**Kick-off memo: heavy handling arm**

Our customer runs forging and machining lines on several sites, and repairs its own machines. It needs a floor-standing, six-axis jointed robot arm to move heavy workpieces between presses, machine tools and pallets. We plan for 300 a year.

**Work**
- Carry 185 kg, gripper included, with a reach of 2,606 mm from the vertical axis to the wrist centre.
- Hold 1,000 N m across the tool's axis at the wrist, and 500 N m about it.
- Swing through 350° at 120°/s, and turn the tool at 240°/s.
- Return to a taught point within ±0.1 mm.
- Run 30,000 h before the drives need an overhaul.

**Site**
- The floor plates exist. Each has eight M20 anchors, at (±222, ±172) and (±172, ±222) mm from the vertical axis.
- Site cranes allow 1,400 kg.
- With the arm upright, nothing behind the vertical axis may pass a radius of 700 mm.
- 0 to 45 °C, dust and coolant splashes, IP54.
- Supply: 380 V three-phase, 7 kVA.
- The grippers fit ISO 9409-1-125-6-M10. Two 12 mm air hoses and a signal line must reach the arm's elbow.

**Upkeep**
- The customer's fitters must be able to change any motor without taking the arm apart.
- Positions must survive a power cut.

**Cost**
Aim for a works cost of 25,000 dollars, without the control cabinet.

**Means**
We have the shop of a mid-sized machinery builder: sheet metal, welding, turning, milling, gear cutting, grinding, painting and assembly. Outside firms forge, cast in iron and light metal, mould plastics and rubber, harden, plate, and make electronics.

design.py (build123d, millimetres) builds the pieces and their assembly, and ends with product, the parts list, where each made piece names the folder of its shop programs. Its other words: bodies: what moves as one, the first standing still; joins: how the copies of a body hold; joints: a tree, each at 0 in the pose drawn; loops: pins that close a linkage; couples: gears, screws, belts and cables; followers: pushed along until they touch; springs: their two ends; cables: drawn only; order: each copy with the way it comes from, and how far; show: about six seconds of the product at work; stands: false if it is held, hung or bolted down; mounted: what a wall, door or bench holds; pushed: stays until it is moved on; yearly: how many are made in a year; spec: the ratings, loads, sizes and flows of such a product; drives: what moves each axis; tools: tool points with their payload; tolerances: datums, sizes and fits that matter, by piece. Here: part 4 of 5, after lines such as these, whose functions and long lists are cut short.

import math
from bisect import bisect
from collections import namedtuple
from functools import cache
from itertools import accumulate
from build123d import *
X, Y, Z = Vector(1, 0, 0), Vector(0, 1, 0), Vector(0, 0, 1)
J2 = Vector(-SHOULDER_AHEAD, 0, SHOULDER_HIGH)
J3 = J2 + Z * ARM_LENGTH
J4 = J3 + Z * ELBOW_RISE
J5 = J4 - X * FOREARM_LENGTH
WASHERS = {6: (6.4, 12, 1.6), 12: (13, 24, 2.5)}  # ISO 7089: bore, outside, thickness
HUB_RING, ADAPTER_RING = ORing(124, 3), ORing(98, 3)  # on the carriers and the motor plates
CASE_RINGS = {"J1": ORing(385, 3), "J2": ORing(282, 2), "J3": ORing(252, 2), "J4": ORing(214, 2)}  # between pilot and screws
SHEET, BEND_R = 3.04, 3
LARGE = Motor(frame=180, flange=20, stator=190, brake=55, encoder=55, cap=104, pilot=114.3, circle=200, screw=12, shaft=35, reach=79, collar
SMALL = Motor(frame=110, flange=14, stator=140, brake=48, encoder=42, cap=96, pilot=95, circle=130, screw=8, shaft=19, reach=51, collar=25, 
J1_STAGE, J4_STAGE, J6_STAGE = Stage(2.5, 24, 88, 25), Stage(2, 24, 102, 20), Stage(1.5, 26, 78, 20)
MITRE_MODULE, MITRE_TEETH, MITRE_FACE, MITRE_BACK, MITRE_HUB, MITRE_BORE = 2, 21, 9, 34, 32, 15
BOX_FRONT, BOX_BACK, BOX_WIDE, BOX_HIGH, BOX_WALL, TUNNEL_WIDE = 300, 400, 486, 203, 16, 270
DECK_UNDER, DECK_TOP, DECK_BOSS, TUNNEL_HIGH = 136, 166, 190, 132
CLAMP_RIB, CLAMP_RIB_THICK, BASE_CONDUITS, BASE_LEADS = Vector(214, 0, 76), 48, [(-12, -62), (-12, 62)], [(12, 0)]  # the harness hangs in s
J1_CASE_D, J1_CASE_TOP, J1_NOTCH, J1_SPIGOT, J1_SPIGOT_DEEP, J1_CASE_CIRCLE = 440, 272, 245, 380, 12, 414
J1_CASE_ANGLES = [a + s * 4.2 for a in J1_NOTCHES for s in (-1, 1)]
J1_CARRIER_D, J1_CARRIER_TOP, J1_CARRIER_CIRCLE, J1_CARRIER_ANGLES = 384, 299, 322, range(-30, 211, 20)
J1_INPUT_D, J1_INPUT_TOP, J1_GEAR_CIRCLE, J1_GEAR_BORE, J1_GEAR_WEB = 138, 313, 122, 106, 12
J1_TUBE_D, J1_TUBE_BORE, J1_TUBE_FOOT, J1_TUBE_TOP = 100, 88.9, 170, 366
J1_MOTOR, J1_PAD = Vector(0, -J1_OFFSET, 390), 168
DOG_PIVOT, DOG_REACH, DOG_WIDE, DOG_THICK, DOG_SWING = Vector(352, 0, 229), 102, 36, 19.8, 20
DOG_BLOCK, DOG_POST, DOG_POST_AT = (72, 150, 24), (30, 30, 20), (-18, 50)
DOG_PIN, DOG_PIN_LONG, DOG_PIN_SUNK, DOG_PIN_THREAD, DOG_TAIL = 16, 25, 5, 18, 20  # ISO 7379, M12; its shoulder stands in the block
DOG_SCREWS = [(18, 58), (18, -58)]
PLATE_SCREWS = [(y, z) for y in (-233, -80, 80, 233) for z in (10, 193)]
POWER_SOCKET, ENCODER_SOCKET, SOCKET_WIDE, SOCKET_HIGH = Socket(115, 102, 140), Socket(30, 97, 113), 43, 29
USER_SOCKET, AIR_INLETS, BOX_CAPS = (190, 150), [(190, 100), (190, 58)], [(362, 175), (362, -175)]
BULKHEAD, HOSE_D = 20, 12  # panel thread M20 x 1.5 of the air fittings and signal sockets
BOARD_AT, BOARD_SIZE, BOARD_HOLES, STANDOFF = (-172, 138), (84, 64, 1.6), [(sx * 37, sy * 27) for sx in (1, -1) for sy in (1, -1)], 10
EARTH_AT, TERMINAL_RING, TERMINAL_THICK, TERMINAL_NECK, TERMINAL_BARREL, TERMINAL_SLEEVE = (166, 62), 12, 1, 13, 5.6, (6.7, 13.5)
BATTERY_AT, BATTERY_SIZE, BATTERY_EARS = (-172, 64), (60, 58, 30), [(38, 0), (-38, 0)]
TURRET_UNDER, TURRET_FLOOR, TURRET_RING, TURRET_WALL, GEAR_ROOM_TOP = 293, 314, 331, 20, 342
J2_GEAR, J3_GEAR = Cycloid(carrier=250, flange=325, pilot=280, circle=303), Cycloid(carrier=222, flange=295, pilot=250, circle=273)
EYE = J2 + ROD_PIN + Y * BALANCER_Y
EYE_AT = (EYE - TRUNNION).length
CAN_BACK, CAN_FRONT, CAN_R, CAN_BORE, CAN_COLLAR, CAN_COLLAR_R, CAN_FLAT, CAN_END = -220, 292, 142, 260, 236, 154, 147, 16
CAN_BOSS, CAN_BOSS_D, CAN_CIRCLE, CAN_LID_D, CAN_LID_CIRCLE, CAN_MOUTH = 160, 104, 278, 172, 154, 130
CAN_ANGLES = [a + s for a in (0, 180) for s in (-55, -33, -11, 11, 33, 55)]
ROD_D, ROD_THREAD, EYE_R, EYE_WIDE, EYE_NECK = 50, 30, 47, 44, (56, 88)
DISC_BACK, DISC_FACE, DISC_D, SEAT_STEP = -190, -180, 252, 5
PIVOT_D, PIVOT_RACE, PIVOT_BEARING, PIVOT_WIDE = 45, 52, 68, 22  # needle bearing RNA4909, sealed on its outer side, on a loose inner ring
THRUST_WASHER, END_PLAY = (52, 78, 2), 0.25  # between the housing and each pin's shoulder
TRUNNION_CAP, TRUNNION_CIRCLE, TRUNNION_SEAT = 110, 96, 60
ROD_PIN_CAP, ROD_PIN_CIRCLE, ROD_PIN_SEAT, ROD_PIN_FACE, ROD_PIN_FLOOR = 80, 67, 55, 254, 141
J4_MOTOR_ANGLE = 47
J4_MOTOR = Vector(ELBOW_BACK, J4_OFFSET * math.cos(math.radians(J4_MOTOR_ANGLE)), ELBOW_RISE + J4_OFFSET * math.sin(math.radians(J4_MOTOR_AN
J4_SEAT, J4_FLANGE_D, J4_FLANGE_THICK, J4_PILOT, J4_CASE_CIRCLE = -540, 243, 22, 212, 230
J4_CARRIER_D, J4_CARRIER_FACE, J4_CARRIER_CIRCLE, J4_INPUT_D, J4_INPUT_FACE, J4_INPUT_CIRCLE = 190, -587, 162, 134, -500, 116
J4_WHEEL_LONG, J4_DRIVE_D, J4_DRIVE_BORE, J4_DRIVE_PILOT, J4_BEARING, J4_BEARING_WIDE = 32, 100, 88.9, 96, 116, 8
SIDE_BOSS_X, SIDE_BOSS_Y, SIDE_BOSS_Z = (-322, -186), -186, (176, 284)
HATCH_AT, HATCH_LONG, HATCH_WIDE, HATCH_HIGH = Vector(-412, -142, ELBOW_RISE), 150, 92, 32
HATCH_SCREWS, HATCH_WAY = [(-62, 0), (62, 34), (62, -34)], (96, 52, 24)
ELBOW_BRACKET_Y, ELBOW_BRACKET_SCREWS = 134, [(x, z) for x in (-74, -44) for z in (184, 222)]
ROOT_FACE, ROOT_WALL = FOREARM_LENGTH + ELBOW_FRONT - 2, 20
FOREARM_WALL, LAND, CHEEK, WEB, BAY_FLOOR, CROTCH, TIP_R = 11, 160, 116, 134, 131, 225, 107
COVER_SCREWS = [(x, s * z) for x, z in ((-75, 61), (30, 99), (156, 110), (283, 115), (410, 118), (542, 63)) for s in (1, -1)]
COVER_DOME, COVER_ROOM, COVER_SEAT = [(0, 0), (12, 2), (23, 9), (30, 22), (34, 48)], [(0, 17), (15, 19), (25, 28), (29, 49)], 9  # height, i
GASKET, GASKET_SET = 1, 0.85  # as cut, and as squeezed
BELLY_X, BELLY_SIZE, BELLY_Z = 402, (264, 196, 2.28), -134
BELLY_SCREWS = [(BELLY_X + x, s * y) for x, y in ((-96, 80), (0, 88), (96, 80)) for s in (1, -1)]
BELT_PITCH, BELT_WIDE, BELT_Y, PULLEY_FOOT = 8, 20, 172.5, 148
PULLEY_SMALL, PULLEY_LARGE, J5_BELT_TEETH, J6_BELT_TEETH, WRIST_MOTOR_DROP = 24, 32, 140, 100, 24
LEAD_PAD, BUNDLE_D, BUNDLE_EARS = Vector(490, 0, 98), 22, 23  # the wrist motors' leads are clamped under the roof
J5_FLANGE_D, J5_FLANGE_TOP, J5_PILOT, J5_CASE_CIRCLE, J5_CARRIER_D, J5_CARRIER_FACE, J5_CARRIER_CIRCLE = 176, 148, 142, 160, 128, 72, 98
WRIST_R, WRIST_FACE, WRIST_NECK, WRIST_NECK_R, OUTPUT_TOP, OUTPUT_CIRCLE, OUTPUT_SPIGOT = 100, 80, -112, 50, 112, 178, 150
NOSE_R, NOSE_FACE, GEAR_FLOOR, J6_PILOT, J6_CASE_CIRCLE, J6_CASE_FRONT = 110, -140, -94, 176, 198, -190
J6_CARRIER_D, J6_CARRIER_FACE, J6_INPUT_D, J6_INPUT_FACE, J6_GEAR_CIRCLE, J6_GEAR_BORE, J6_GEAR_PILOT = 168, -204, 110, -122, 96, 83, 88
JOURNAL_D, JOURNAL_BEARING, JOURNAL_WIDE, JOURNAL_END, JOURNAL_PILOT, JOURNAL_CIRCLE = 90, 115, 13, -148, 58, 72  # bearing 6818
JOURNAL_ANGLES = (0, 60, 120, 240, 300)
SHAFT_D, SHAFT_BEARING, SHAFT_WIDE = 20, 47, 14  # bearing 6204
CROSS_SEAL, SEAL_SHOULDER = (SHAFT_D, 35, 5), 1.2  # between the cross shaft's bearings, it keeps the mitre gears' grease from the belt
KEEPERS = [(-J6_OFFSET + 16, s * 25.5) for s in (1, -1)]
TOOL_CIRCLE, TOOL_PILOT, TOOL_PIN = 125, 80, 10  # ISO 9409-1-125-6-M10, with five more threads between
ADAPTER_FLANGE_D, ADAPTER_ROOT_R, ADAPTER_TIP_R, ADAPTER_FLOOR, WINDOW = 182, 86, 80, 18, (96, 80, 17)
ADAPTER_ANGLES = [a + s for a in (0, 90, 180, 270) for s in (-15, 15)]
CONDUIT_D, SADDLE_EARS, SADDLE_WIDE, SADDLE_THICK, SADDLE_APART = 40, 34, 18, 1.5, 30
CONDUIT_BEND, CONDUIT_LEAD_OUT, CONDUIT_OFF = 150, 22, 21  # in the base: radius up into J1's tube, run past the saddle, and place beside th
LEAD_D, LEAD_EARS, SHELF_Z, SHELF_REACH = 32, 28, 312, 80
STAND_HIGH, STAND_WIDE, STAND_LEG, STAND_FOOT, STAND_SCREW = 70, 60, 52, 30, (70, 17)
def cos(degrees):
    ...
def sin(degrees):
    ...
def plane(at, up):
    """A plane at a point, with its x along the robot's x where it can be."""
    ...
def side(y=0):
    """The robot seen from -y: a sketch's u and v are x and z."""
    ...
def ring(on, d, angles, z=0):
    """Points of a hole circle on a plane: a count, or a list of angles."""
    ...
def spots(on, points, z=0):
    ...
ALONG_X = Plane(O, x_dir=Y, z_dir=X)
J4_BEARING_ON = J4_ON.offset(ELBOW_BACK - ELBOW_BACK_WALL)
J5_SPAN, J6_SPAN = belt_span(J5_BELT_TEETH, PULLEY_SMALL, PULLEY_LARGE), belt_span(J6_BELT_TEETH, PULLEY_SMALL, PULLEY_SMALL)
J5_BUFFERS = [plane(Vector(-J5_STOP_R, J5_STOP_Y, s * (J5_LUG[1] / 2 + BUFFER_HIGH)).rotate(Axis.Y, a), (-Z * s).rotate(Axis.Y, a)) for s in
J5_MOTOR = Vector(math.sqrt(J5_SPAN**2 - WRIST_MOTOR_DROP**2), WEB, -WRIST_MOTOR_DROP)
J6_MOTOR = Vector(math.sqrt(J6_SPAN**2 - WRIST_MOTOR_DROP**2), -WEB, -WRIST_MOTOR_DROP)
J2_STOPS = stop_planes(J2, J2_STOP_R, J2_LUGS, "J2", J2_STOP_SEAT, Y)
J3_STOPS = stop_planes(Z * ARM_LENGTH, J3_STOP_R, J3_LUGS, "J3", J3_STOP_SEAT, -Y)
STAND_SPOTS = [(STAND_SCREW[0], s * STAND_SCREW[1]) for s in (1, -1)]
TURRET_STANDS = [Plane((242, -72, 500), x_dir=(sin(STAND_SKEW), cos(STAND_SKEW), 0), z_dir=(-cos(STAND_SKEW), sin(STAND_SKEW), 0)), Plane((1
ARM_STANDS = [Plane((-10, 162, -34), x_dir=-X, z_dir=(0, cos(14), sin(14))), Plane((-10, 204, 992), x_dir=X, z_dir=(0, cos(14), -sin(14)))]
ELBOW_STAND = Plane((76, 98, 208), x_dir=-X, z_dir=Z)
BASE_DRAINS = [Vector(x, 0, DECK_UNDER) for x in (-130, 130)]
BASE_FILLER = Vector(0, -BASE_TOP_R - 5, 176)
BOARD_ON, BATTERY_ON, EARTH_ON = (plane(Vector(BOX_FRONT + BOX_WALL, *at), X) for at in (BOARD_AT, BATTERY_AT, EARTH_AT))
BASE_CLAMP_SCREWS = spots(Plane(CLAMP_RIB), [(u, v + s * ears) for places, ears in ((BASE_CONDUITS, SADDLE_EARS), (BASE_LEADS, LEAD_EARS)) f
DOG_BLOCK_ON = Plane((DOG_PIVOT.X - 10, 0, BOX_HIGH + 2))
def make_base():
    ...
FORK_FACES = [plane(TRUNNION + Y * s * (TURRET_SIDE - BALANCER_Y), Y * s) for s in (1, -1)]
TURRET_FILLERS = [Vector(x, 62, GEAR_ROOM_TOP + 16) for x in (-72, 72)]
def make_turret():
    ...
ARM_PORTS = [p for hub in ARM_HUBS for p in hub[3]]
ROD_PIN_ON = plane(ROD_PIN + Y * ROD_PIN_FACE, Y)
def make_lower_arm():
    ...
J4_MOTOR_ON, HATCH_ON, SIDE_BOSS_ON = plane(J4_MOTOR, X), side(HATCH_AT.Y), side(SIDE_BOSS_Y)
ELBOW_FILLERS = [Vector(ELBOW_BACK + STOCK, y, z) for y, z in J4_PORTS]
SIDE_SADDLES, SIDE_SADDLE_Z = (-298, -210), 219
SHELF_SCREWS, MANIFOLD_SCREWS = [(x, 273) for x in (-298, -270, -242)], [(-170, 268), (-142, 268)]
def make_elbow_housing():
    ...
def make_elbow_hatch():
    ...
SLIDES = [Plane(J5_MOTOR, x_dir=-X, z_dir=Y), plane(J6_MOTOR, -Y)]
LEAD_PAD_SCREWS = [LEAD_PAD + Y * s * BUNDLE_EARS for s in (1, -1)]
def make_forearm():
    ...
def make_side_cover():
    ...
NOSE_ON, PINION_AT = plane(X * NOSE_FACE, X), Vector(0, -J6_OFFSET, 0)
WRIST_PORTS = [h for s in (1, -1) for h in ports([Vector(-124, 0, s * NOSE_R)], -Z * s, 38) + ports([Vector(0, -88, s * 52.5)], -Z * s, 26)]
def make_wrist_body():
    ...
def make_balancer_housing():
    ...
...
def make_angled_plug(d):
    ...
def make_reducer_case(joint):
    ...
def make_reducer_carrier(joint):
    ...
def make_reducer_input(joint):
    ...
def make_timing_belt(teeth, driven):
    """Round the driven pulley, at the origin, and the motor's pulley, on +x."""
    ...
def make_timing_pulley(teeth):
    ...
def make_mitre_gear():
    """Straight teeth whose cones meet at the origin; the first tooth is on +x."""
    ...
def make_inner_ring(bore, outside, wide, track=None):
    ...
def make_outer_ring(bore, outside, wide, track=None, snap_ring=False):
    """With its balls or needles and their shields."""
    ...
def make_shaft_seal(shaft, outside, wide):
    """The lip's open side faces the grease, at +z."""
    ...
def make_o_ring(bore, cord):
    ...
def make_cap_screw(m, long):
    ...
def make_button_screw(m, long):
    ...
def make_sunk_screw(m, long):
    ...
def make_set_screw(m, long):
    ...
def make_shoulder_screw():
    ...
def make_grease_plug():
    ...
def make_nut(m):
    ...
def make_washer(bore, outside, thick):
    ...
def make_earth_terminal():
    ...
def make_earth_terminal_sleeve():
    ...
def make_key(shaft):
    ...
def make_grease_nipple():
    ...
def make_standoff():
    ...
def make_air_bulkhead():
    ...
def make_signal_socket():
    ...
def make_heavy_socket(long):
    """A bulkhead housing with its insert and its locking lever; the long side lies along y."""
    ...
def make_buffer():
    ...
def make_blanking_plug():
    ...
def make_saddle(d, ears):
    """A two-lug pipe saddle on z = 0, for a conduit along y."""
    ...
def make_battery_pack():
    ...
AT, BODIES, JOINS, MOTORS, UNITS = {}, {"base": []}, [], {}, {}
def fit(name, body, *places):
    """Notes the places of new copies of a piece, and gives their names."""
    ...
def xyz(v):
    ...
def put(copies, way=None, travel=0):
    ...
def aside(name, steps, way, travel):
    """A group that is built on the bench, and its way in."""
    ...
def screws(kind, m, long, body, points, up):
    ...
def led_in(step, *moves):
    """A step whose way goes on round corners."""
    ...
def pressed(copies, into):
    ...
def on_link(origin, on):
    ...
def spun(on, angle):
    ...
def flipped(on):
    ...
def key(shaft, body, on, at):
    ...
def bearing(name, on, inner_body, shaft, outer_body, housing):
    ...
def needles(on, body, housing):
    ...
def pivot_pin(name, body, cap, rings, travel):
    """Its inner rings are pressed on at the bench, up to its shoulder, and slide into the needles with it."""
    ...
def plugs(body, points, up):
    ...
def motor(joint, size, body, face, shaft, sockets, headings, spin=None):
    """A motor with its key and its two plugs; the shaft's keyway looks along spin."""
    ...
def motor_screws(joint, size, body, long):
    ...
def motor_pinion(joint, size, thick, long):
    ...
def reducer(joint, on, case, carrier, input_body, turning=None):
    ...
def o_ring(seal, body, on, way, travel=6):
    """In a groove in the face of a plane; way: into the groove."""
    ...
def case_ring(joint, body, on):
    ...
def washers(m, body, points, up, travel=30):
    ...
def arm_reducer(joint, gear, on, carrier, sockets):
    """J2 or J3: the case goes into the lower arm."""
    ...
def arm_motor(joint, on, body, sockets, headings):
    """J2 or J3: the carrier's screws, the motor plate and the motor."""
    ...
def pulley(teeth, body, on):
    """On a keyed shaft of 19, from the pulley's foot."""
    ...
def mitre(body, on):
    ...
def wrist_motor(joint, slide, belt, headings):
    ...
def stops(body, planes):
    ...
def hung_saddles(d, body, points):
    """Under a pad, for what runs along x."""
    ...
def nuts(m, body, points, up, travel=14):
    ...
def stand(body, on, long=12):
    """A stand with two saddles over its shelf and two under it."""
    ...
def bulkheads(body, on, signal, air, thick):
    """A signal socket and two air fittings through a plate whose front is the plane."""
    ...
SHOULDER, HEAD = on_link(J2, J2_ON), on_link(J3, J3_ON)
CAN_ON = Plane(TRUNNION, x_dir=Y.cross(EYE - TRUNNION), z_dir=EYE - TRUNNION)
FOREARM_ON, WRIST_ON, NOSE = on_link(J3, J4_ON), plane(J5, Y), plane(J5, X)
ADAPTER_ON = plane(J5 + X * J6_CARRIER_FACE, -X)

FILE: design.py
J5_BELT, J6_BELT = (Plane(J5 + Y * s * BELT_Y, x_dir=(at.X, 0, at.Z), z_dir=Y * s) for at, s in ((J5_MOTOR, 1), (J6_MOTOR, -1)))
# each wheel stands so that its teeth mesh: a tooth of one in a gap of the other
J1_WHEEL_ON = Plane(Z * J1_INPUT_TOP, x_dir=-Y, z_dir=Z)
J1_PINION_ON = spun(Plane(J1_MOTOR, x_dir=Y, z_dir=-Z), 180 / J1_STAGE.pinion)
J4_WHEEL_ON = spun(FOREARM_ON, J4_MOTOR_ANGLE)
J4_PINION_ON = spun(flipped(J4_WHEEL_ON), 180 / J4_STAGE.pinion)
BELT_LEAN = math.degrees(math.asin(WRIST_MOTOR_DROP / J6_SPAN))
CROSS_ON = Plane(J5 + PINION_AT, x_dir=J6_BELT.x_dir, z_dir=-Y)
PINION_ON = Plane(J5 + PINION_AT, x_dir=(0, -cos(BELT_LEAN), sin(BELT_LEAN)), z_dir=-X)
J6_WHEEL_ON = spun(NOSE, 180 + (BELT_LEAN * J6_STAGE.pinion + 180) / J6_STAGE.wheel)


def base_steps():
    plate_on = ALONG_X.offset(PLATE_X)
    front = plate_on.offset(SHEET)
    panel = [put(fit("Connector plate", "base", plate_on))]
    for name, socket in (("Power socket", POWER_SOCKET), ("Encoder socket", ENCODER_SOCKET)):
        panel += [put(fit(name, "base", spun(plane(front.from_local_coords(socket[:2]), X), 0 if socket is POWER_SOCKET else 180)), X, 18),
                  screws("Cap", 4, 12, "base", spots(front, socket_screws(socket), 4), X), nuts(4, "base", spots(plate_on, socket_screws(socket)), -X, 16)]
    lug = spun(EARTH_ON.offset(WASHERS[6][2]), 90)
    return [put(fit("Base", "base", Plane.XY)), put(pressed(fit("Shaft seal 100", "base", Plane.XY.offset(DECK_BOSS - 12)), "Base-1"), Z, 40), plugs("base", BASE_DRAINS, -Z), plugs("base", [BASE_FILLER], -Y),
            put(fit("Standoff", "base", *[plane(p, X) for p in spots(BOARD_ON, BOARD_HOLES)]), X, 90), put(fit("Battery board", "base", BOARD_ON.offset(STANDOFF)), X, 90),
            screws("Button", 3, 6, "base", spots(BOARD_ON, BOARD_HOLES, STANDOFF + BOARD_SIZE[2]), X), put(fit("Battery pack", "base", BATTERY_ON), X, 90), screws("Cap", 4, 8, "base", spots(BATTERY_ON, BATTERY_EARS, 3), X),
            washers(6, "base", [EARTH_ON.origin], X, 90), put(fit("Earth terminal", "base", lug) + fit("Earth terminal sleeve", "base", lug), X, 90), screws("Cap", 6, 12, "base", [lug.offset(TERMINAL_THICK).origin], X),
            hung_saddles(CONDUIT_D, "base", spots(Plane(CLAMP_RIB), BASE_CONDUITS)), hung_saddles(LEAD_D, "base", spots(Plane(CLAMP_RIB), BASE_LEADS)), screws("Cap", 6, 12, "base", [p - Z * SADDLE_THICK for p in BASE_CLAMP_SCREWS], -Z),
            put(fit("Connector gasket", "base", ALONG_X.offset(BOX_BACK)), X, 30),
            *aside("connector plate", panel + bulkheads("base", front, USER_SOCKET, AIR_INLETS, SHEET), X, 30), screws("Button", 6, 12, "base", spots(front, PLATE_SCREWS), X),
            put(pressed(fit("Blanking plug", "base", *[Plane((x, y, BOX_HIGH)) for x, y in BOX_CAPS]), "Base-1"), Z, 18),
            put(fit("Dog block", "base", DOG_BLOCK_ON), Z, 10), screws("Cap", 12, 35, "base", spots(DOG_BLOCK_ON, DOG_SCREWS, DOG_BLOCK[2] - DOG_SINK), Z),
            put(fit("Stop dog", "dog", Plane(DOG_PIVOT)), Z, 30), put(fit("Shoulder screw", "base", Plane(DOG_PIVOT + Z * (DOG_PIN_LONG - DOG_PIN_SUNK))), Z, 48)]


def j1_steps():
    unit = [put(reducer("J1", Plane.XY, "base", "turret", "J1 input", J1_WHEEL_ON.offset(-J1_INPUT_TOP))), case_ring("J1", "base", Plane.XY)]
    return [*aside("J1 reducer", unit, Z, 20), screws("Cap", 12, 60, "base", ring(Plane.XY, J1_CASE_CIRCLE, J1_CASE_ANGLES, J1_NOTCH), Z),
            put(fit("J1 centre gear", "J1 input", J1_WHEEL_ON), Z, 10), screws("Cap", 8, 25, "J1 input", ring(J1_WHEEL_ON, J1_GEAR_CIRCLE, 6, J1_GEAR_WEB), Z),
            put(fit("Turret", "turret", Plane.XY), Z, 120),
            *[led_in(screws("Cap", 16, 55, "turret", [p], Z), Z * 40, Vector(-p.X, -p.Y), Z * 500) for p in ring(Plane.XY, J1_CARRIER_CIRCLE, J1_CARRIER_ANGLES, TURRET_RING)],
            put(pressed(fit("J1 cable tube", "turret", Plane.XY), "Turret-1"), Z, 210), plugs("turret", TURRET_FILLERS, Z), *[step for on in TURRET_STANDS for step in stand("turret", on)],
            *aside("J1 motor", motor("J1", LARGE, "turret", J1_MOTOR, -Z, X, (Y, Y), J1_PINION_ON.x_dir) + motor_pinion("J1", LARGE, 8, 25), Z, 560), motor_screws("J1", LARGE, "turret", 40),
            *stops("turret", J2_STOPS)]


def j2_steps():
    arm = [put(fit("Lower arm", "lower arm", Plane(J2))), *arm_reducer("J2", J2_GEAR, SHOULDER, "turret", -Z), *arm_reducer("J3", J3_GEAR, HEAD, "elbow", -X), plugs("lower arm", [J2 + p for p in ARM_PORTS], Y),
           *stops("lower arm", [on_link(J2, on) for on in J3_STOPS]), *[step for on in ARM_STANDS for step in stand("lower arm", on_link(J2, on))]]
    return [*aside("lower arm", arm, Y, 120), *arm_motor("J2", SHOULDER, "turret", -Z, (X, X))]


def balancer_steps():
    """The pack is closed in a press, which also draws the rod out to its fitted length. A horseshoe spacer behind the eye holds it there
    until the arm first leans; put back, it unloads the pins for service."""
    way, eye = CAN_ON.z_dir, CAN_ON.offset(EYE_AT)
    rod_end = [put(fit("Rod eye", "balancer rod", eye)), put(fit("Balancer rod", "balancer rod", CAN_ON), -way, 40)]
    rod_end += [needles(plane(EYE, Y * s), "balancer rod", "Rod eye-1") for s in (1, -1)]
    pack = [put(fit("Balancer front plate", "balancer", CAN_ON)), put(pressed(fit("Rod bush", "balancer", CAN_ON), "Balancer front plate-1"), -way, 55), *aside("balancer rod", rod_end, way, 550),
            *[put(fit(f"{which} spring", "balancer", CAN_ON.offset(foot)), -way, 520) for which, (foot, _) in SPRING_ENDS.items()],
            put(fit("Spring disc", "balancer rod", CAN_ON), -way, 70), nuts(ROD_THREAD, "balancer rod", [CAN_ON.offset(DISC_BACK).origin], -way, 35)]
    back = flipped(CAN_ON.offset(CAN_BACK))
    can = [put(fit("Balancer housing", "balancer", CAN_ON)), *aside("spring pack", pack, way, 530), screws("Countersunk", 8, 40, "balancer", ring(CAN_ON, CAN_CIRCLE, CAN_ANGLES, FRONT_FACE), way),
           put(fit("Balancer lid", "balancer", back), -way, 10), screws("Button", 5, 10, "balancer", spots(back, LID_HOLES, SHEET), -way)]
    can += [needles(f.offset(-FORK_GAP - PIVOT_WIDE), "balancer", "Balancer housing-1") for f in FORK_FACES]
    steps = aside("balancer", can, X, 500)
    for f in FORK_FACES:
        steps += [put(fit("Thrust washer", "turret", f.offset(-FORK_GAP)), X, 130), *pivot_pin("Trunnion pin", "turret", f, [f.offset(END_PLAY - FORK_GAP - PIVOT_WIDE)], 70),
                  screws("Cap", 6, 16, "turret", ring(f, TRUNNION_CIRCLE, range(0, 360, 30), 6), f.z_dir), put(fit("Grease nipple", "turret", f.offset(12)), f.z_dir, 8)]
    cap = on_link(J2, ROD_PIN_ON)
    return steps + [*pivot_pin("Rod pin", "lower arm", cap, [plane(EYE, Y * s) for s in (1, -1)], 150), screws("Cap", 5, 16, "lower arm", ring(cap, ROD_PIN_CIRCLE, range(0, 360, 45), 5), Y)]


def elbow_steps():
    seat, link = on_link(J3, J4_BEARING_ON), Plane(J3)
    drive = [put(reducer("J4", FOREARM_ON, "elbow", "forearm", "J4 input", J4_WHEEL_ON)), case_ring("J4", "elbow", FOREARM_ON), put(fit("J4 drive tube", "J4 input", J4_WHEEL_ON), X, 10),
             screws("Cap", 6, 20, "J4 input", ring(J4_WHEEL_ON, J4_INPUT_CIRCLE, 8, J4_TUBE_FLANGE), X), key(J4_DRIVE_D, "J4 input", J4_WHEEL_ON, J4_KEY_AT),
             put(pressed(fit("J4 wheel", "J4 input", J4_WHEEL_ON), "J4 drive tube-1"), X, 50), o_ring(HUB_RING, "forearm", FOREARM_ON.offset(J4_CARRIER_FACE), 1)]
    housing = [put(fit("Elbow housing", "elbow", link)), put(pressed(fit("Shaft seal 80", "elbow", flipped(seat.offset(J4_BEARING_WIDE + 11))), "Elbow housing-1"), -X, 360),
               put(bearing("Slim bearing", seat, "J4 input", "J4 drive tube-1", "elbow", "Elbow housing-1"), -X, 350), *aside("J4 drive", drive, -X, 350),
               screws("Cap", 8, 40, "elbow", ring(FOREARM_ON, J4_CASE_CIRCLE, 24, J4_SEAT - J4_FLANGE_THICK), -X), plugs("elbow", [J3 + p for p in ELBOW_FILLERS], X)]
    hatch, boss, rear = on_link(J3 + X * HATCH_AT.X + Z * HATCH_AT.Z, HATCH_ON), on_link(J3, SIDE_BOSS_ON), plane(J3 + X * SIDE_BOSS_X[1], X)
    shelf, foot = Plane(J3 + Vector(SHELF_X, SIDE_BOSS_Y, SHELF_Z)), on_link(J3, ELBOW_STAND)
    ears = [(u, v + s * LEAD_EARS) for u, v in SHELF_SADDLES for s in (1, -1)]
    signal, *air = [(y, -z) for y, z in MANIFOLD_PORTS]
    return [*aside("elbow", housing, -Y, 80), *arm_motor("J3", HEAD, "elbow", -X, (Y * 0.6 + Z * 0.8, Z)),
            *aside("J4 motor", motor("J4", SMALL, "elbow", J3 + J4_MOTOR, -X, -Y, (X * 0.6 - Z * 0.8, -Z), J4_PINION_ON.x_dir) + motor_pinion("J4", SMALL, 5, 16), X, 70), motor_screws("J4", SMALL, "elbow", 25),
            put(fit("Hatch gasket", "elbow", hatch), -Y, 10), put(fit("Elbow hatch", "elbow", hatch.offset(GASKET_SET)), -Y, 10), screws("Cap", 5, 20, "elbow", spots(hatch, HATCH_SCREWS, GASKET_SET + 12), -Y),
            *aside("elbow bracket", [put(fit("Elbow bracket", "elbow", link)), *stand("elbow", foot, 16), nuts(6, "elbow", spots(foot, STAND_SPOTS, -SHEET), -Z, 11)], Y, 100),
            screws("Cap", 6, 12, "elbow", spots(side(ELBOW_BRACKET_Y + SHEET), [(J3.X + x, J3.Z + z) for x, z in ELBOW_BRACKET_SCREWS]), Y),
            put(fit("Saddle 40", "elbow", *[Plane(p, x_dir=Z, z_dir=-Y) for p in spots(boss, [(x, SIDE_SADDLE_Z) for x in SIDE_SADDLES])]), -Y, 10),
            screws("Cap", 6, 12, "elbow", spots(boss, [(x, SIDE_SADDLE_Z + s * SADDLE_EARS) for x in SIDE_SADDLES for s in (1, -1)], SADDLE_THICK), -Y),
            *aside("shelf", [put(fit("Shelf bracket", "elbow", link)), put(fit("Saddle 32", "elbow", *[Plane(p, x_dir=Y, z_dir=Z) for p in spots(shelf, SHELF_SADDLES)]), Z, 10),
                             screws("Cap", 6, 12, "elbow", spots(shelf, ears, SADDLE_THICK), Z), nuts(6, "elbow", spots(shelf, ears, -SHEET), -Z, 10)], Z, 60),
            screws("Cap", 6, 12, "elbow", spots(boss, SHELF_SCREWS, SHEET), -Y),
            *aside("manifold", [put(fit("Manifold plate", "elbow", rear)), *bulkheads("elbow", flipped(rear), signal, air, MANIFOLD_THICK)], X, 30),
            screws("Cap", 6, 16, "elbow", spots(rear, MANIFOLD_SCREWS, MANIFOLD_THICK), X)]


def wrist_steps():
    shaft = [put(fit("J6 pinion shaft", "J6 pinion", PINION_ON)), put(bearing("Bearing 6204NR", PINION_ON.offset(LOCATED_END - SHAFT_WIDE), "J6 pinion", "J6 pinion shaft-1", "wrist", "Wrist body-1"), X, 85),
             put(fit("Bearing spacer", "J6 pinion", PINION_ON), X, 70), put(bearing("Bearing 6204", PINION_ON.offset(MITRE_BACK), "J6 pinion", "J6 pinion shaft-1", "wrist", "Wrist body-1"), X, 40), *mitre("J6 pinion", PINION_ON)]
    gear = J6_WHEEL_ON.offset(J6_INPUT_FACE)
    drive = [put(reducer("J6", NOSE, "wrist", "tool", "J6 input", J6_WHEEL_ON)), put(fit("J6 gear", "J6 input", gear), X, 10), screws("Cap", 4, 20, "J6 input", ring(gear, J6_GEAR_CIRCLE, 8, J6_STAGE.width - 7), X)]
    return [put(fit("Wrist body", "wrist", Plane(J5))), put(pressed(fit("Shaft seal 80", "wrist", flipped(NOSE.offset(GEAR_FLOOR + 10))), "Wrist body-1"), -X, 70), *aside("J6 pinion shaft", shaft, -X, 135),
            screws("Button", 5, 10, "wrist", spots(NOSE, KEEPERS, GEAR_FLOOR), -X), *aside("J6 drive", drive, -X, 50), screws("Cap", 8, 55, "wrist", ring(NOSE, J6_CASE_CIRCLE, 8, J6_CASE_FRONT + 9), -X),
            put(fit("J5 output plate", "wrist", WRIST_ON), Y, 40), screws("Cap", 8, 30, "wrist", ring(WRIST_ON, OUTPUT_CIRCLE, 12, OUTPUT_SEAT), Y),
            *[plugs("wrist", [J5 + port.at for port in WRIST_PORTS if port.way == -up], up) for up in (Z, -Z)]]


def forearm_steps():
    out = CROSS_ON.z_dir
    journal = [put(fit("Journal sleeve", "wrist", plane(CROSS_ON.origin, out))), put(bearing("Bearing 6818", CROSS_ON.offset(CHEEK_AT - JOURNAL_WIDE), "wrist", "Journal sleeve-1", "forearm", "Forearm-1"), -out, 35)]
    journal += [put(pressed(fit("Shaft seal 20", "wrist", flipped(CROSS_ON.offset(SEAL_FLOOR))), "Journal sleeve-1"), -out, 32)]
    inner, outer = (bearing("Bearing 6204", CROSS_ON.offset(z), "J6 cross shaft", "J6 cross shaft-1", "wrist", "Journal sleeve-1") for z in (CROSS_COLLAR, SLEEVE_END - SHAFT_WIDE))
    journal += [*aside("cross shaft", [put(fit("J6 cross shaft", "J6 cross shaft", CROSS_ON)), put(inner, out, 75), *mitre("J6 cross shaft", CROSS_ON)], -out, 90), put(outer, out, 55)]
    j5_input = Plane(J5, x_dir=J5_BELT.x_dir, z_dir=Y)
    fork = [put(fit("Forearm", "forearm", Plane(J5))), put(pressed(fit("J4 liner", "forearm", FOREARM_ON), "Forearm-1"), X, 40),
            *[put(fit("Buffer", "forearm", on_link(J5, on)), on.z_dir, 12) for on in J5_BUFFERS], *aside("wrist", wrist_steps(), -X, 230),
            put(reducer("J5", WRIST_ON, "forearm", "wrist", "J5 input", j5_input), Y, 100), screws("Cap", 8, 30, "forearm", ring(WRIST_ON, J5_CASE_CIRCLE, 16, J5_FLANGE_TOP), Y),
            screws("Cap", 10, 80, "wrist", ring(WRIST_ON, J5_CARRIER_CIRCLE, 12, WEB), Y), *aside("journal", journal, out, 75), screws("Cap", 6, 35, "wrist", ring(plane(CROSS_ON.origin, out), JOURNAL_CIRCLE, JOURNAL_ANGLES, SLEEVE_SEAT), out),
            key(SMALL.shaft, "J5 input", j5_input, PULLEY_FOOT + PULLEY_KEY_AT), *pulley(PULLEY_LARGE, "J5 input", j5_input.offset(PULLEY_FOOT)),
            key(SMALL.shaft, "J6 cross shaft", CROSS_ON, SLEEVE_END + PULLEY_KEY_AT), *pulley(PULLEY_SMALL, "J6 cross shaft", CROSS_ON.offset(SLEEVE_END))]
    steps = [*aside("forearm", fork, -X, 410),
             *[led_in(step, -X * 140, -Y * p.Y, -Z * 260) for p in ring(FOREARM_ON, J4_CARRIER_CIRCLE, 12, J4_CARRIER_FACE - ROOT_WALL)
               for step in (washers(12, "forearm", [p], -X), screws("Cap", 12, 40, "forearm", [p - X * WASHERS[12][2]], -X))],
             hung_saddles(BUNDLE_D, "forearm", [J5 + LEAD_PAD]), screws("Cap", 6, 12, "forearm", [J5 + p - Z * SADDLE_THICK for p in LEAD_PAD_SCREWS], -Z),
             *wrist_motor("J5", SLIDES[0], J5_BELT, (Y, -X)), *wrist_motor("J6", SLIDES[1], J6_BELT, (X, X))]
    for way in (Y, -Y):
        land = plane(J5 + way * LAND, way)
        steps += [put(fit("Cover gasket", "forearm", land), way, 30), put(fit("Side cover", "forearm", land.offset(GASKET_SET)), way, 30), screws("Cap", 5, 20, "forearm", spots(land, COVER_SCREWS, GASKET_SET + COVER_SEAT), way)]
    belly = plane(J5 + Z * BELLY_Z, -Z)
    adapter = [put(fit("Tool adapter", "tool", ADAPTER_ON)), put(pressed(fit("J6 liner", "tool", ADAPTER_ON), "Tool adapter-1"), X, 30)]
    return steps + [put(fit("Belly cover", "forearm", belly), -Z, 10), screws("Button", 5, 10, "forearm", spots(belly, BELLY_SCREWS, BELLY_SIZE[2]), -Z),
                    o_ring(ADAPTER_RING, "tool", NOSE.offset(J6_CARRIER_FACE), 1), *aside("adapter", adapter, -X, 135),
                    *[led_in(screws("Cap", 8, 30, "tool", ring(ADAPTER_ON, TOOL_CIRCLE, ADAPTER_ANGLES[k:k + 2], ADAPTER_FLOOR), -X), spun(ADAPTER_ON, 45 * k).x_dir * 60) for k in range(0, 8, 2)]]


# the harness is drawn in before its saddles, the connector plate and the covers are closed; the order has no step for cables
ORDER = base_steps() + j1_steps() + j2_steps() + balancer_steps() + elbow_steps() + forearm_steps()


# ================================================================ harness
def cable(d, finish, *points):
    """Through points of (body, place) or (body, place, heading); without a heading it runs from the point before toward the next."""
    places = [Vector(p[1]) for p in points]
    ways = [Vector(p[2]) if len(p) == 3 else (places[min(k + 1, len(points) - 1)] - places[k]).normalized() + (places[k] - places[max(k - 1, 0)]).normalized() if 0 < k < len(points) - 1
            else places[min(k + 1, len(points) - 1)] - places[max(k - 1, 0)] for k, p in enumerate(points)]
    return {"d": d, "finish": finish, "through": [[p[0], xyz(at), xyz(way.normalized())] for p, at, way in zip(points, places, ways)]}


def clamped(body, on, over, heading):
    """A conduit's way through the saddles over a stand's shelf, or under it."""
    high = STAND_HIGH + CONDUIT_D / 2 + 0.2 if over else STAND_HIGH - SHEET - CONDUIT_D / 2 - 0.2
    way = on.y_dir * math.copysign(1, on.y_dir.dot(heading))
    return [(body, on.from_local_coords((0, 0, high)) + way * s * STAND_WIDE / 2, way) for s in (-1, 1)]


def run(body, *places):
    return [(body, p) for p in places]


def hung(body, at, d, y=0, z=0):
    """The way through a saddle that hangs under a pad, off its middle by y and z."""
    return [(body, at + Vector(s * SADDLE_WIDE / 2, y, z - d / 2 - 0.2), -X) for s in (1, -1)]


def turned_up(clamp, y):
    """A conduit's quarter circle from its saddle in the base up into J1's tube."""
    knee = clamp[-1][1] - X * CONDUIT_LEAD_OUT
    foot = Vector(0, y, knee.Z)
    way = (foot - knee).normalized()
    return [("base", foot + (way * (sin(a) - 1) + Z * (1 - cos(a))) * CONDUIT_BEND, way * cos(a) + Z * sin(a)) for a in range(0, 91, 30)]


ARM_FOOT, ARM_TOP, ELBOW_TOP = *(on_link(J2, on) for on in ARM_STANDS), on_link(J3, ELBOW_STAND)
MOTOR_CLAMP, USER_CLAMP = (hung("base", p, CONDUIT_D) for p in spots(Plane(CLAMP_RIB), BASE_CONDUITS))
BRANCH, USER_BRANCH = (clamped("elbow", ELBOW_TOP, over, -Y)[1] for over in (False, True))
SIDE_RUN = [("elbow", J3 + Vector(x, SIDE_BOSS_Y - CONDUIT_D / 2 - 0.2, SIDE_SADDLE_Z), -X) for x in (SIDE_SADDLES[1] + 20, SIDE_SADDLES[0] - 22)]
LEAD_RUN = [("elbow", J3 + Vector(SHELF_X + u, SIDE_BOSS_Y + SHELF_SADDLES[0][1], SHELF_Z + LEAD_D / 2 + 0.2), -X) for u in (34, -34)]
RUBBER, SHEATH = "#202022 plastic", "#141416 plastic"


def wrist_lead(d, y, z, in_saddle, plug, *over):
    """From the elbow's clamp through J4's liner, where it twists, and the forearm's saddle to a wrist motor."""
    return cable(d, SHEATH, BRANCH, ("elbow", J4 + Vector(10, y + 4, z + 18)), ("elbow", J4 + Vector(-190, y, z), -X), ("forearm", J4 + Vector(J4_LINER.start - 4, y, z), -X),
                 *hung("forearm", J5 + LEAD_PAD, BUNDLE_D, *in_saddle), *run("forearm", *[J5 + Vector(p) for p in over]), arriving(plug))


def from_socket(socket, z):
    return "base", (PLATE_X - 11, socket.y, socket.z + z), -X

def rising_lead(d, start, in_saddle, under, at, *onward):
    """From a socket through the base's middle saddle and up J1's tube, beside the conduits."""
    return cable(d, SHEATH, start, *hung("base", spots(Plane(CLAMP_RIB), BASE_LEADS)[0], LEAD_D, *in_saddle), *run("base", *under),
                 ("base", Vector(*at, J1_TUBE_FOOT), Z), ("turret", Vector(*at, J1_TUBE_TOP + 6).rotate(Axis.Z, -19), Z), *onward)


def arriving(plug):
    return plug[0], plug[1], -plug[2]


def manifold_end(k, back):
    return "elbow", J3 + Vector(SIDE_BOSS_X[1] + back, *MANIFOLD_PORTS[k]), -X


# Supply, from the cabinet, which stands apart with the fuses, the drives, the stop button and the two-channel safety relays that cut them:
# - power socket, 39 of its 46 poles of 16 A: six motors on 380 V three-phase, 3 x 14 A (40 A peak, two poles a phase) and 3 x 6 A (18 A peak), and six brakes on 24 V, 1.5 A each
# - its earth contact: by a core of each power lead to that motor and its link, and by a wire of its own to a screw in the base, on bare metal
# - encoder socket, 42 of its 72 poles: six absolute encoders on 5 V, 0.15 A each, their data pairs and screens, and the windings' thermistors
# - the battery pack, 3.6 V, keeps the encoders' turns through the battery board: a diode and a resistor for each axis, whose wires join the encoders' leads at their socket
# - each motor has one lead for power and brake, and one for its encoder; those of J1 and J2 run by themselves, those of J3 to J6 fill the motor conduit to 60%
# - signal socket, 24 V, 2 A, and two air fittings, 10 bar: through the user conduit to the manifold plate on the elbow; the conduits beyond it are left for the tool's lines
# The loops between turret and lower arm bow outward, with the slack that J2 takes up when it leans back
# What runs inside a conduit is drawn only up to it and from it
CABLES = [
    cable(CONDUIT_D, RUBBER, *MOTOR_CLAMP, *turned_up(MOTOR_CLAMP, -CONDUIT_OFF), ("turret", (-7, -20, 368), Z), ("turret", (-12, -22, 528), Z), ("turret", (68, -27, 612), (1, -0.15, 0)), *clamped("turret", TURRET_STANDS[0], True, -Z),
          ("turret", (144, 12, 398), Y), *run("turret", (158, 220, 404), (146, 352, 407), (104, 414, 422)), *clamped("turret", TURRET_STANDS[1], False, -X),
          ("turret", (-152, 470, 476), (-0.95, 0.25, -0.1)), ("turret", (-266, 448, 464), (-0.8, -0.6, -0.05)), ("turret", (-338, 288, 508), (0.1, -0.85, 0.55)),
          *clamped("lower arm", ARM_FOOT, False, Z), *run("lower arm", (-335, 182, 830), (-385, 186, 1080), (-362, 190, 1400)), *clamped("lower arm", ARM_TOP, False, Z),
          *run("lower arm", (-305, 298, 1790), (-290, 300, 1890)), ("elbow", (-252, 226, 1978)), *clamped("elbow", ELBOW_TOP, False, -Y)),
    cable(CONDUIT_D, RUBBER, *USER_CLAMP, *turned_up(USER_CLAMP, CONDUIT_OFF), ("turret", (7, 20, 368), Z), ("turret", (0, 17, 510), (0.05, -0.08, 1)), ("turret", (100, -14, 654), (1, -0.35, 0)), *clamped("turret", TURRET_STANDS[0], False, -Z),
          ("turret", (188, 8, 400), Y), *run("turret", (206, 220, 404), (198, 362, 407), (140, 446, 418)), *clamped("turret", TURRET_STANDS[1], True, -X),
          ("turret", (-194, 526, 480), (-1, 0, 0.1)), ("turret", (-288, 488, 494), (-0.7, -0.7, 0.1)), ("turret", (-330, 324, 536), (0.25, -0.85, 0.45)),
          *clamped("lower arm", ARM_FOOT, True, Z), *run("lower arm", (-335, 226, 830), (-385, 230, 1080), (-362, 234, 1400)), *clamped("lower arm", ARM_TOP, True, Z),
          *run("lower arm", (-303, 346, 1780), (-290, 348, 1900)), ("elbow", (-250, 252, 2016)), *clamped("elbow", ELBOW_TOP, True, -Y), *run("elbow", (-262, -40, 2034), (-330, -140, 1994)), *SIDE_RUN),
    # in the connector box
    *[cable(d, SHEATH, from_socket(POWER_SOCKET, z), ("base", (312, 36, 72 + z / 2)), ("base", (262, -48, 54)), MOTOR_CLAMP[0]) for d, z in ((14, -42), (10, -26), (10, -12), (10, 2))],
    *[cable(7, SHEATH, from_socket(ENCODER_SOCKET, z), ("base", (296, -30, 70 + z / 3)), ("base", (256, -60, 56)), MOTOR_CLAMP[0]) for z in (-32, -22, -12, -2)],
    cable(8, SHEATH, ("base", (PLATE_X - 17, *USER_SOCKET), -X), *run("base", (346, 150, 134), (312, 92, 98), (262, 64, 60)), USER_CLAMP[0]),
    *[cable(HOSE_D, colour, ("base", (PLATE_X - 8, *at), -X), *run("base", (346, 152, at[1]), (312, 92, at[1] - 14), (262, 64, 54)), USER_CLAMP[0]) for at, colour in zip(AIR_INLETS, ("#d8282c plastic", "#3c9cd8 plastic"))],
    cable(5, "#8cb428 plastic", from_socket(POWER_SOCKET, 46), *run("base", (348, 134, 144), (322, 166, 118)), ("base", EARTH_ON.from_local_coords((0, TERMINAL_NECK + TERMINAL_SLEEVE[1] - 3, WASHERS[6][2] + TERMINAL_BARREL / 2)), -Z)),
    cable(8, SHEATH, ("base", BOARD_ON.from_local_coords((22, 0, STANDOFF + 4)), X), *run("base", (366, -112, 136), (346, -10, 132)), arriving(from_socket(ENCODER_SOCKET, 34))),
    cable(4, "#d8282c plastic", ("base", BATTERY_ON.from_local_coords((-20, BATTERY_SIZE[1] / 2, 24)), Z), ("base", (348, -196, 112)), ("base", BOARD_ON.from_local_coords((-26, 0, STANDOFF + 4)), -X)),
    # to the motors of J1 and J2
    rising_lead(14, from_socket(POWER_SOCKET, 18), (7.2, 0), [(120, 6, 72)], (27, -2), *run("turret", (46, -14, 440), (100, -46, 468)), arriving(MOTORS["J1"].power)),
    rising_lead(7, from_socket(ENCODER_SOCKET, 10), (0, 10), [(124, 0, 86)], (35, 7), *run("turret", (52, 2, 450), (104, -22, 506), (118, -70, 580), (98, -72, 640)), arriving(MOTORS["J1"].encoder)),
    rising_lead(14, from_socket(POWER_SOCKET, 34), (-7.2, 0), [(110, -4, 36), (4, 0, 62)], (-27, 2), *run("turret", (-56, -14, 492), (-112, -74, 546)), ("turret", (-170, -140, 562), -X), arriving(MOTORS["J2"].power)),
    rising_lead(7, from_socket(ENCODER_SOCKET, 22), (0, -10), [(110, 0, 22), (-8, 0, 54)], (-35, -7), *run("turret", (-60, -14, 480), (-108, -68, 548), (-132, -122, 560)), ("turret", (-170, -157, 562), -X), ("turret", (-214, -160, 566)),
                ("turret", (-230, -215, 598), -Y), ("turret", (-232, -300, 602), -Y), arriving(MOTORS["J2"].encoder)),
    # to the motors of J3 and J4, and through J4 to those of J5 and J6
    cable(14, SHEATH, BRANCH, *run("elbow", (-282, 4, 1988), (-368, -30, 1958)), ("elbow", (-408, -42, 1880), -Z), ("elbow", (-408, -46, 1836), -Z), arriving(MOTORS["J3"].power)),
    cable(7, SHEATH, BRANCH, *run("elbow", (-278, -6, 1984), (-366, -46, 1954)), ("elbow", (-408, -57, 1880), -Z), ("elbow", (-406, -61, 1830)), ("elbow", (-372, -130, 1815), -Y), ("elbow", (-368, -246, 1813), -Y), arriving(MOTORS["J3"].encoder)),
    cable(10, SHEATH, BRANCH, ("elbow", (-300, 22, 1996)), arriving(MOTORS["J4"].power)), cable(7, SHEATH, BRANCH, ("elbow", (-282, 24, 2002)), arriving(MOTORS["J4"].encoder)),
    wrist_lead(10, 12, 14, (5.2, 0), MOTORS["J5"].power, (430, 20, 94), (402, 58, 86), (414, 92, 60), (445, 76, 44)), wrist_lead(7, -16, 4, (0, -7.2), MOTORS["J5"].encoder, (412, -14, 74), (378, -42, 58), (396, -68, 44)),
    wrist_lead(10, -6, 18, (-5.2, 0), MOTORS["J6"].power), wrist_lead(7, 22, 2, (0, 7.2), MOTORS["J6"].encoder, (400, 24, 74)),
    # to the manifold plate and the shelf
    cable(8, SHEATH, USER_BRANCH, *run("elbow", (-282, -44, 2016), (-380, -176, 2012)), manifold_end(0, 20)),
    cable(HOSE_D, "#3c9cd8 plastic", USER_BRANCH, *run("elbow", (-284, -36, 2036), (-376, -172, 2048)), manifold_end(1, 12)),
    cable(HOSE_D, "#d8282c plastic", USER_BRANCH, *run("elbow", (-286, -30, 2046), (-374, -166, 2074)), manifold_end(2, 12)),
    cable(LEAD_D, RUBBER, BRANCH, *run("elbow", (-304, -30, 2000), (-440, -112, 2044)), *LEAD_RUN)]


if __name__ == "__main__":
    assembly = Compound(children=[
        *[place * make_base() for place in AT["Base"]],  # Base
        *[place * make_turret() for place in AT["Turret"]],  # Turret
        *[place * make_lower_arm() for place in AT["Lower arm"]],  # Lower arm
        *[place * make_elbow_housing() for place in AT["Elbow housing"]],  # Elbow housing
        *[place * make_elbow_hatch() for place in AT["Elbow hatch"]],  # Elbow hatch
        *[place * make_forearm() for place in AT["Forearm"]],  # Forearm
        *[place * make_side_cover() for place in AT["Side cover"]],  # Side cover
        *[place * make_wrist_body() for place in AT["Wrist body"]],  # Wrist body
        *[place * make_balancer_housing() for place in AT["Balancer housing"]],  # Balancer housing
        *[place * make_j1_pinion() for place in AT["J1 pinion"]],  # J1 pinion
        *[place * make_j1_centre_gear() for place in AT["J1 centre gear"]],  # J1 centre gear
        *[place * make_j1_cable_tube() for place in AT["J1 cable tube"]],  # J1 cable tube
        *[place * make_large_end_washer() for place in AT["Large end washer"]],  # Large end washer
        *[place * make_small_end_washer() for place in AT["Small end washer"]],  # Small end washer
        *[place * make_motor_plate() for place in AT["Motor plate"]],  # Motor plate
        *[place * make_j4_pinion() for place in AT["J4 pinion"]],  # J4 pinion
        *[place * make_j4_wheel() for place in AT["J4 wheel"]],  # J4 wheel
        *[place * make_j4_drive_tube() for place in AT["J4 drive tube"]],  # J4 drive tube
        *[place * make_j4_liner() for place in AT["J4 liner"]],  # J4 liner
        *[place * make_j5_output_plate() for place in AT["J5 output plate"]],  # J5 output plate
        *[place * make_motor_slide() for place in AT["Motor slide"]],  # Motor slide
        *[place * make_journal_sleeve() for place in AT["Journal sleeve"]],  # Journal sleeve
        *[place * make_j6_cross_shaft() for place in AT["J6 cross shaft"]],  # J6 cross shaft
        *[place * make_j6_pinion_shaft() for place in AT["J6 pinion shaft"]],  # J6 pinion shaft
        *[place * make_bearing_spacer() for place in AT["Bearing spacer"]],  # Bearing spacer
        *[place * make_j6_gear() for place in AT["J6 gear"]],  # J6 gear
        *[place * make_j6_liner() for place in AT["J6 liner"]],  # J6 liner
        *[place * make_tool_adapter() for place in AT["Tool adapter"]],  # Tool adapter
        *[place * make_balancer_front_plate() for place in AT["Balancer front plate"]],  # Balancer front plate
        *[place * make_rod_bush() for place in AT["Rod bush"]],  # Rod bush
        *[place * make_balancer_rod() for place in AT["Balancer rod"]],  # Balancer rod
        *[place * make_spring_disc() for place in AT["Spring disc"]],  # Spring disc
        *[place * make_rod_eye() for place in AT["Rod eye"]],  # Rod eye
        *[place * make_outer_spring() for place in AT["Outer spring"]],  # Outer spring
        *[place * make_middle_spring() for place in AT["Middle spring"]],  # Middle spring
        *[place * make_inner_spring() for place in AT["Inner spring"]],  # Inner spring
        *[place * make_core_spring() for place in AT["Core spring"]],  # Core spring
        *[place * make_balancer_lid() for place in AT["Balancer lid"]],  # Balancer lid
        *[place * make_trunnion_pin() for place in AT["Trunnion pin"]],  # Trunnion pin
        *[place * make_rod_pin() for place in AT["Rod pin"]],  # Rod pin
        *[place * make_stop_block() for place in AT["Stop block"]],  # Stop block
        *[place * make_dog_block() for place in AT["Dog block"]],  # Dog block
        *[place * make_stop_dog() for place in AT["Stop dog"]],  # Stop dog
        *[place * make_connector_plate() for place in AT["Connector plate"]],  # Connector plate
        *[place * make_belly_cover() for place in AT["Belly cover"]],  # Belly cover
        *[place * make_cover_gasket() for place in AT["Cover gasket"]],  # Cover gasket
        *[place * make_hatch_gasket() for place in AT["Hatch gasket"]],  # Hatch gasket
        *[place * make_connector_gasket() for place in AT["Connector gasket"]],  # Connector gasket
        *[place * make_manifold_plate() for place in AT["Manifold plate"]],  # Manifold plate
        *[place * make_conduit_stand() for place in AT["Conduit stand"]],  # Conduit stand
        *[place * make_elbow_bracket() for place in AT["Elbow bracket"]],  # Elbow bracket
        *[place * make_shelf_bracket() for place in AT["Shelf bracket"]],  # Shelf bracket
        *[place * make_battery_board() for place in AT["Battery board"]],  # Battery board
        *[place * make_heavy_socket(POWER_SOCKET.long) for place in AT["Power socket"]],  # Power socket
        *[place * make_nut(4) for place in AT["Nut M4"]],  # Nut M4
        *[place * make_heavy_socket(ENCODER_SOCKET.long) for place in AT["Encoder socket"]],  # Encoder socket
        *[place * make_shaft_seal(100, 120, 12) for place in AT["Shaft seal 100"]],  # Shaft seal 100
        *[place * make_grease_plug() for place in AT["Grease plug"]],  # Grease plug
        *[place * make_standoff() for place in AT["Standoff"]],  # Standoff
        *[place * make_battery_pack() for place in AT["Battery pack"]],  # Battery pack
        *[place * make_washer(*WASHERS[6]) for place in AT["Washer M6"]],  # Washer M6
        *[place * make_earth_terminal() for place in AT["Earth terminal"]],  # Earth terminal
        *[place * make_earth_terminal_sleeve() for place in AT["Earth terminal sleeve"]],  # Earth terminal sleeve
        *[place * make_saddle(CONDUIT_D, SADDLE_EARS) for place in AT["Saddle 40"]],  # Saddle 40
        *[place * make_saddle(LEAD_D, LEAD_EARS) for place in AT["Saddle 32"]],  # Saddle 32
        *[place * make_signal_socket() for place in AT["Signal socket"]],  # Signal socket
        *[place * make_air_bulkhead() for place in AT["Air bulkhead"]],  # Air bulkhead
        *[place * make_nut(20) for place in AT["Nut M20"]],  # Nut M20
        *[place * make_blanking_plug() for place in AT["Blanking plug"]],  # Blanking plug
        *[place * make_shoulder_screw() for place in AT["Shoulder screw"]],  # Shoulder screw
        *[place * make_reducer_case("J1") for place in AT["J1 reducer case"]],  # J1 reducer case
        *[place * make_reducer_carrier("J1") for place in AT["J1 reducer carrier"]],  # J1 reducer carrier
        *[place * make_reducer_input("J1") for place in AT["J1 reducer input"]],  # J1 reducer input
        *[place * make_o_ring(*CASE_RINGS["J1"]) for place in AT["O-ring 385x3"]],  # O-ring 385x3
        *[place * make_nut(6) for place in AT["Nut M6"]],  # Nut M6
        *[place * make_motor_stator(LARGE) for place in AT["Large motor stator"]],  # Large motor stator
        *[place * make_motor_rotor(LARGE) for place in AT["Large motor rotor"]],  # Large motor rotor
        *[place * make_motor_brake(LARGE) for place in AT["Large motor brake"]],  # Large motor brake
        *[place * make_motor_encoder(LARGE) for place in AT["Large motor encoder"]],  # Large motor encoder
        *[place * make_key(LARGE.shaft) for place in AT["Key 10x8"]],  # Key 10x8
        *[place * make_angled_plug(LARGE.plug) for place in AT["Large motor plug"]],  # Large motor plug
        *[place * make_angled_plug(SMALL.plug) for place in AT["Encoder plug"]],  # Encoder plug
        *[place * make_buffer() for place in AT["Buffer"]],  # Buffer
        *[place * make_reducer_case("J2") for place in AT["J2 reducer case"]],  # J2 reducer case
        *[place * make_reducer_carrier("J2") for place in AT["J2 reducer carrier"]],  # J2 reducer carrier
        *[place * make_reducer_input("J2") for place in AT["J2 reducer input"]],  # J2 reducer input
        *[place * make_o_ring(*CASE_RINGS["J2"]) for place in AT["O-ring 282x2"]],  # O-ring 282x2
        *[place * make_o_ring(*HUB_RING) for place in AT["O-ring 124x3"]],  # O-ring 124x3
        *[place * make_reducer_case("J3") for place in AT["J3 reducer case"]],  # J3 reducer case
        *[place * make_reducer_carrier("J3") for place in AT["J3 reducer carrier"]],  # J3 reducer carrier
        *[place * make_reducer_input("J3") for place in AT["J3 reducer input"]],  # J3 reducer input
        *[place * make_o_ring(*CASE_RINGS["J3"]) for place in AT["O-ring 252x2"]],  # O-ring 252x2
        *[place * make_shaft_seal(50, 72, 8) for place in AT["Shaft seal 50"]],  # Shaft seal 50
        *[place * make_inner_ring(PIVOT_D, PIVOT_BEARING, PIVOT_WIDE, PIVOT_RACE) for place in AT["Needle bearing inner ring"]],  # Needle bearing inner ring
        *[place * make_outer_ring(PIVOT_D, PIVOT_BEARING, PIVOT_WIDE, PIVOT_RACE) for place in AT["Needle bearing outer ring"]],  # Needle bearing outer ring
        *[place * make_nut(30) for place in AT["Nut M30"]],  # Nut M30
        *[place * make_washer(*THRUST_WASHER) for place in AT["Thrust washer"]],  # Thrust washer
        *[place * make_grease_nipple() for place in AT["Grease nipple"]],  # Grease nipple
        *[place * make_reducer_case("J4") for place in AT["J4 reducer case"]],  # J4 reducer case
        *[place * make_reducer_carrier("J4") for place in AT["J4 reducer carrier"]],  # J4 reducer carrier
        *[place * make_reducer_input("J4") for place in AT["J4 reducer input"]],  # J4 reducer input
        *[place * make_o_ring(*CASE_RINGS["J4"]) for place in AT["O-ring 214x2"]],  # O-ring 214x2
        *[place * make_key(J4_DRIVE_D) for place in AT["Key 8x7"]],  # Key 8x7
        *[place * make_shaft_seal(80, 100, 10) for place in AT["Shaft seal 80"]],  # Shaft seal 80
        *[place * make_inner_ring(J4_DRIVE_D, J4_BEARING, J4_BEARING_WIDE) for place in AT["Slim bearing inner ring"]],  # Slim bearing inner ring
        *[place * make_outer_ring(J4_DRIVE_D, J4_BEARING, J4_BEARING_WIDE) for place in AT["Slim bearing outer ring"]],  # Slim bearing outer ring
        *[place * make_motor_stator(SMALL) for place in AT["Small motor stator"]],  # Small motor stator
        *[place * make_motor_rotor(SMALL) for place in AT["Small motor rotor"]],  # Small motor rotor
        *[place * make_motor_brake(SMALL) for place in AT["Small motor brake"]],  # Small motor brake
        *[place * make_motor_encoder(SMALL) for place in AT["Small motor encoder"]],  # Small motor encoder
        *[place * make_key(SMALL.shaft) for place in AT["Key 6x6"]],  # Key 6x6
        *[place * make_angled_plug(SMALL.plug) for place in AT["Small motor plug"]],  # Small motor plug
        *[place * make_inner_ring(JOURNAL_D, JOURNAL_BEARING, JOURNAL_WIDE) for place in AT["Bearing 6818 inner ring"]],  # Bearing 6818 inner ring
        *[place * make_outer_ring(JOURNAL_D, JOURNAL_BEARING, JOURNAL_WIDE) for place in AT["Bearing 6818 outer ring"]],  # Bearing 6818 outer ring
        *[place * make_inner_ring(SHAFT_D, SHAFT_BEARING, SHAFT_WIDE) for place in AT["Bearing 6204 inner ring"]],  # Bearing 6204 inner ring
        *[place * make_outer_ring(SHAFT_D, SHAFT_BEARING, SHAFT_WIDE) for place in AT["Bearing 6204 outer ring"]],  # Bearing 6204 outer ring
        *[place * make_shaft_seal(*CROSS_SEAL) for place in AT["Shaft seal 20"]],  # Shaft seal 20
        *[place * make_key(MITRE_BORE) for place in AT["Key 5x5"]],  # Key 5x5
        *[place * make_mitre_gear() for place in AT["Mitre gear"]],  # Mitre gear
        *[place * make_inner_ring(SHAFT_D, SHAFT_BEARING, SHAFT_WIDE) for place in AT["Bearing 6204NR inner ring"]],  # Bearing 6204NR inner ring
        *[place * make_outer_ring(SHAFT_D, SHAFT_BEARING, SHAFT_WIDE, snap_ring=True) for place in AT["Bearing 6204NR outer ring"]],  # Bearing 6204NR outer ring
        *[place * make_reducer_case("J6") for place in AT["J6 reducer case"]],  # J6 reducer case
        *[place * make_reducer_carrier("J6") for place in AT["J6 reducer carrier"]],  # J6 reducer carrier
        *[place * make_reducer_input("J6") for place in AT["J6 reducer input"]],  # J6 reducer input
        *[place * make_reducer_case("J5") for place in AT["J5 reducer case"]],  # J5 reducer case
        *[place * make_reducer_carrier("J5") for place in AT["J5 reducer carrier"]],  # J5 reducer carrier
        *[place * make_reducer_input("J5") for place in AT["J5 reducer input"]],  # J5 reducer input
        *[place * make_timing_pulley(PULLEY_LARGE) for place in AT["Pulley 32"]],  # Pulley 32
        *[place * make_timing_pulley(PULLEY_SMALL) for place in AT["Pulley 24"]],  # Pulley 24
        *[place * make_washer(*WASHERS[12]) for place in AT["Washer M12"]],  # Washer M12
        *[place * make_saddle(BUNDLE_D, BUNDLE_EARS) for place in AT["Saddle 22"]],  # Saddle 22
        *[place * make_timing_belt(J5_BELT_TEETH, PULLEY_LARGE) for place in AT["J5 belt"]],  # J5 belt
        *[place * make_timing_belt(J6_BELT_TEETH, PULLEY_SMALL) for place in AT["J6 belt"]],  # J6 belt
        *[place * make_o_ring(*ADAPTER_RING) for place in AT["O-ring 98x3"]],  # O-ring 98x3
        *[place * make_button_screw(3, 6) for place in AT["Button screw M3x6, thread lock"]],  # Button screw M3x6, thread lock
        *[place * make_button_screw(5, 10) for place in AT["Button screw M5x10, thread lock"]],  # Button screw M5x10, thread lock
        *[place * make_button_screw(6, 12) for place in AT["Button screw M6x12, thread lock"]],  # Button screw M6x12, thread lock
        *[place * make_cap_screw(4, 8) for place in AT["Cap screw M4x8, thread lock"]],  # Cap screw M4x8, thread lock
        *[place * make_cap_screw(4, 12) for place in AT["Cap screw M4x12, thread lock"]],  # Cap screw M4x12, thread lock
        *[place * make_cap_screw(4, 20) for place in AT["Cap screw M4x20"]],  # Cap screw M4x20
        *[place * make_cap_screw(5, 16) for place in AT["Cap screw M5x16, thread lock"]],  # Cap screw M5x16, thread lock
        *[place * make_cap_screw(5, 20) for place in AT["Cap screw M5x20"]],  # Cap screw M5x20
        *[place * make_cap_screw(6, 12) for place in AT["Cap screw M6x12, thread lock"]],  # Cap screw M6x12, thread lock
        *[place * make_cap_screw(6, 16) for place in AT["Cap screw M6x16, thread lock"]],  # Cap screw M6x16, thread lock
        *[place * make_cap_screw(6, 20) for place in AT["Cap screw M6x20"]],  # Cap screw M6x20
        *[place * make_cap_screw(6, 35) for place in AT["Cap screw M6x35"]],  # Cap screw M6x35
        *[place * make_cap_screw(8, 22) for place in AT["Cap screw M8x22"]],  # Cap screw M8x22
        *[place * make_cap_screw(8, 25) for place in AT["Cap screw M8x25"]],  # Cap screw M8x25
        *[place * make_cap_screw(8, 30) for place in AT["Cap screw M8x30"]],  # Cap screw M8x30
        *[place * make_cap_screw(8, 40) for place in AT["Cap screw M8x40"]],  # Cap screw M8x40
        *[place * make_cap_screw(8, 55) for place in AT["Cap screw M8x55"]],  # Cap screw M8x55
        *[place * make_cap_screw(10, 80) for place in AT["Cap screw M10x80"]],  # Cap screw M10x80
        *[place * make_cap_screw(12, 35) for place in AT["Cap screw M12x35"]],  # Cap screw M12x35
        *[place * make_cap_screw(12, 40) for place in AT["Cap screw M12x40"]],  # Cap screw M12x40
        *[place * make_cap_screw(12, 45) for place in AT["Cap screw M12x45"]],  # Cap screw M12x45
        *[place * make_cap_screw(12, 60) for place in AT["Cap screw M12x60"]],  # Cap screw M12x60
        *[place * make_cap_screw(16, 50) for place in AT["Cap screw M16x50"]],  # Cap screw M16x50
        *[place * make_cap_screw(16, 55) for place in AT["Cap screw M16x55"]],  # Cap screw M16x55
        *[place * make_sunk_screw(6, 16) for place in AT["Countersunk screw M6x16, thread lock"]],  # Countersunk screw M6x16, thread lock
        *[place * make_sunk_screw(8, 40) for place in AT["Countersunk screw M8x40, thread lock"]],  # Countersunk screw M8x40, thread lock
        *[place * make_sunk_screw(10, 25) for place in AT["Countersunk screw M10x25, thread lock"]],  # Countersunk screw M10x25, thread lock
        *[place * make_set_screw(4, 8) for place in AT["Set screw M4x8, thread lock"]],  # Set screw M4x8, thread lock
        *[place * make_set_screw(6, 8) for place in AT["Set screw M6x8, thread lock"]],  # Set screw M6x8, thread lock
    ])
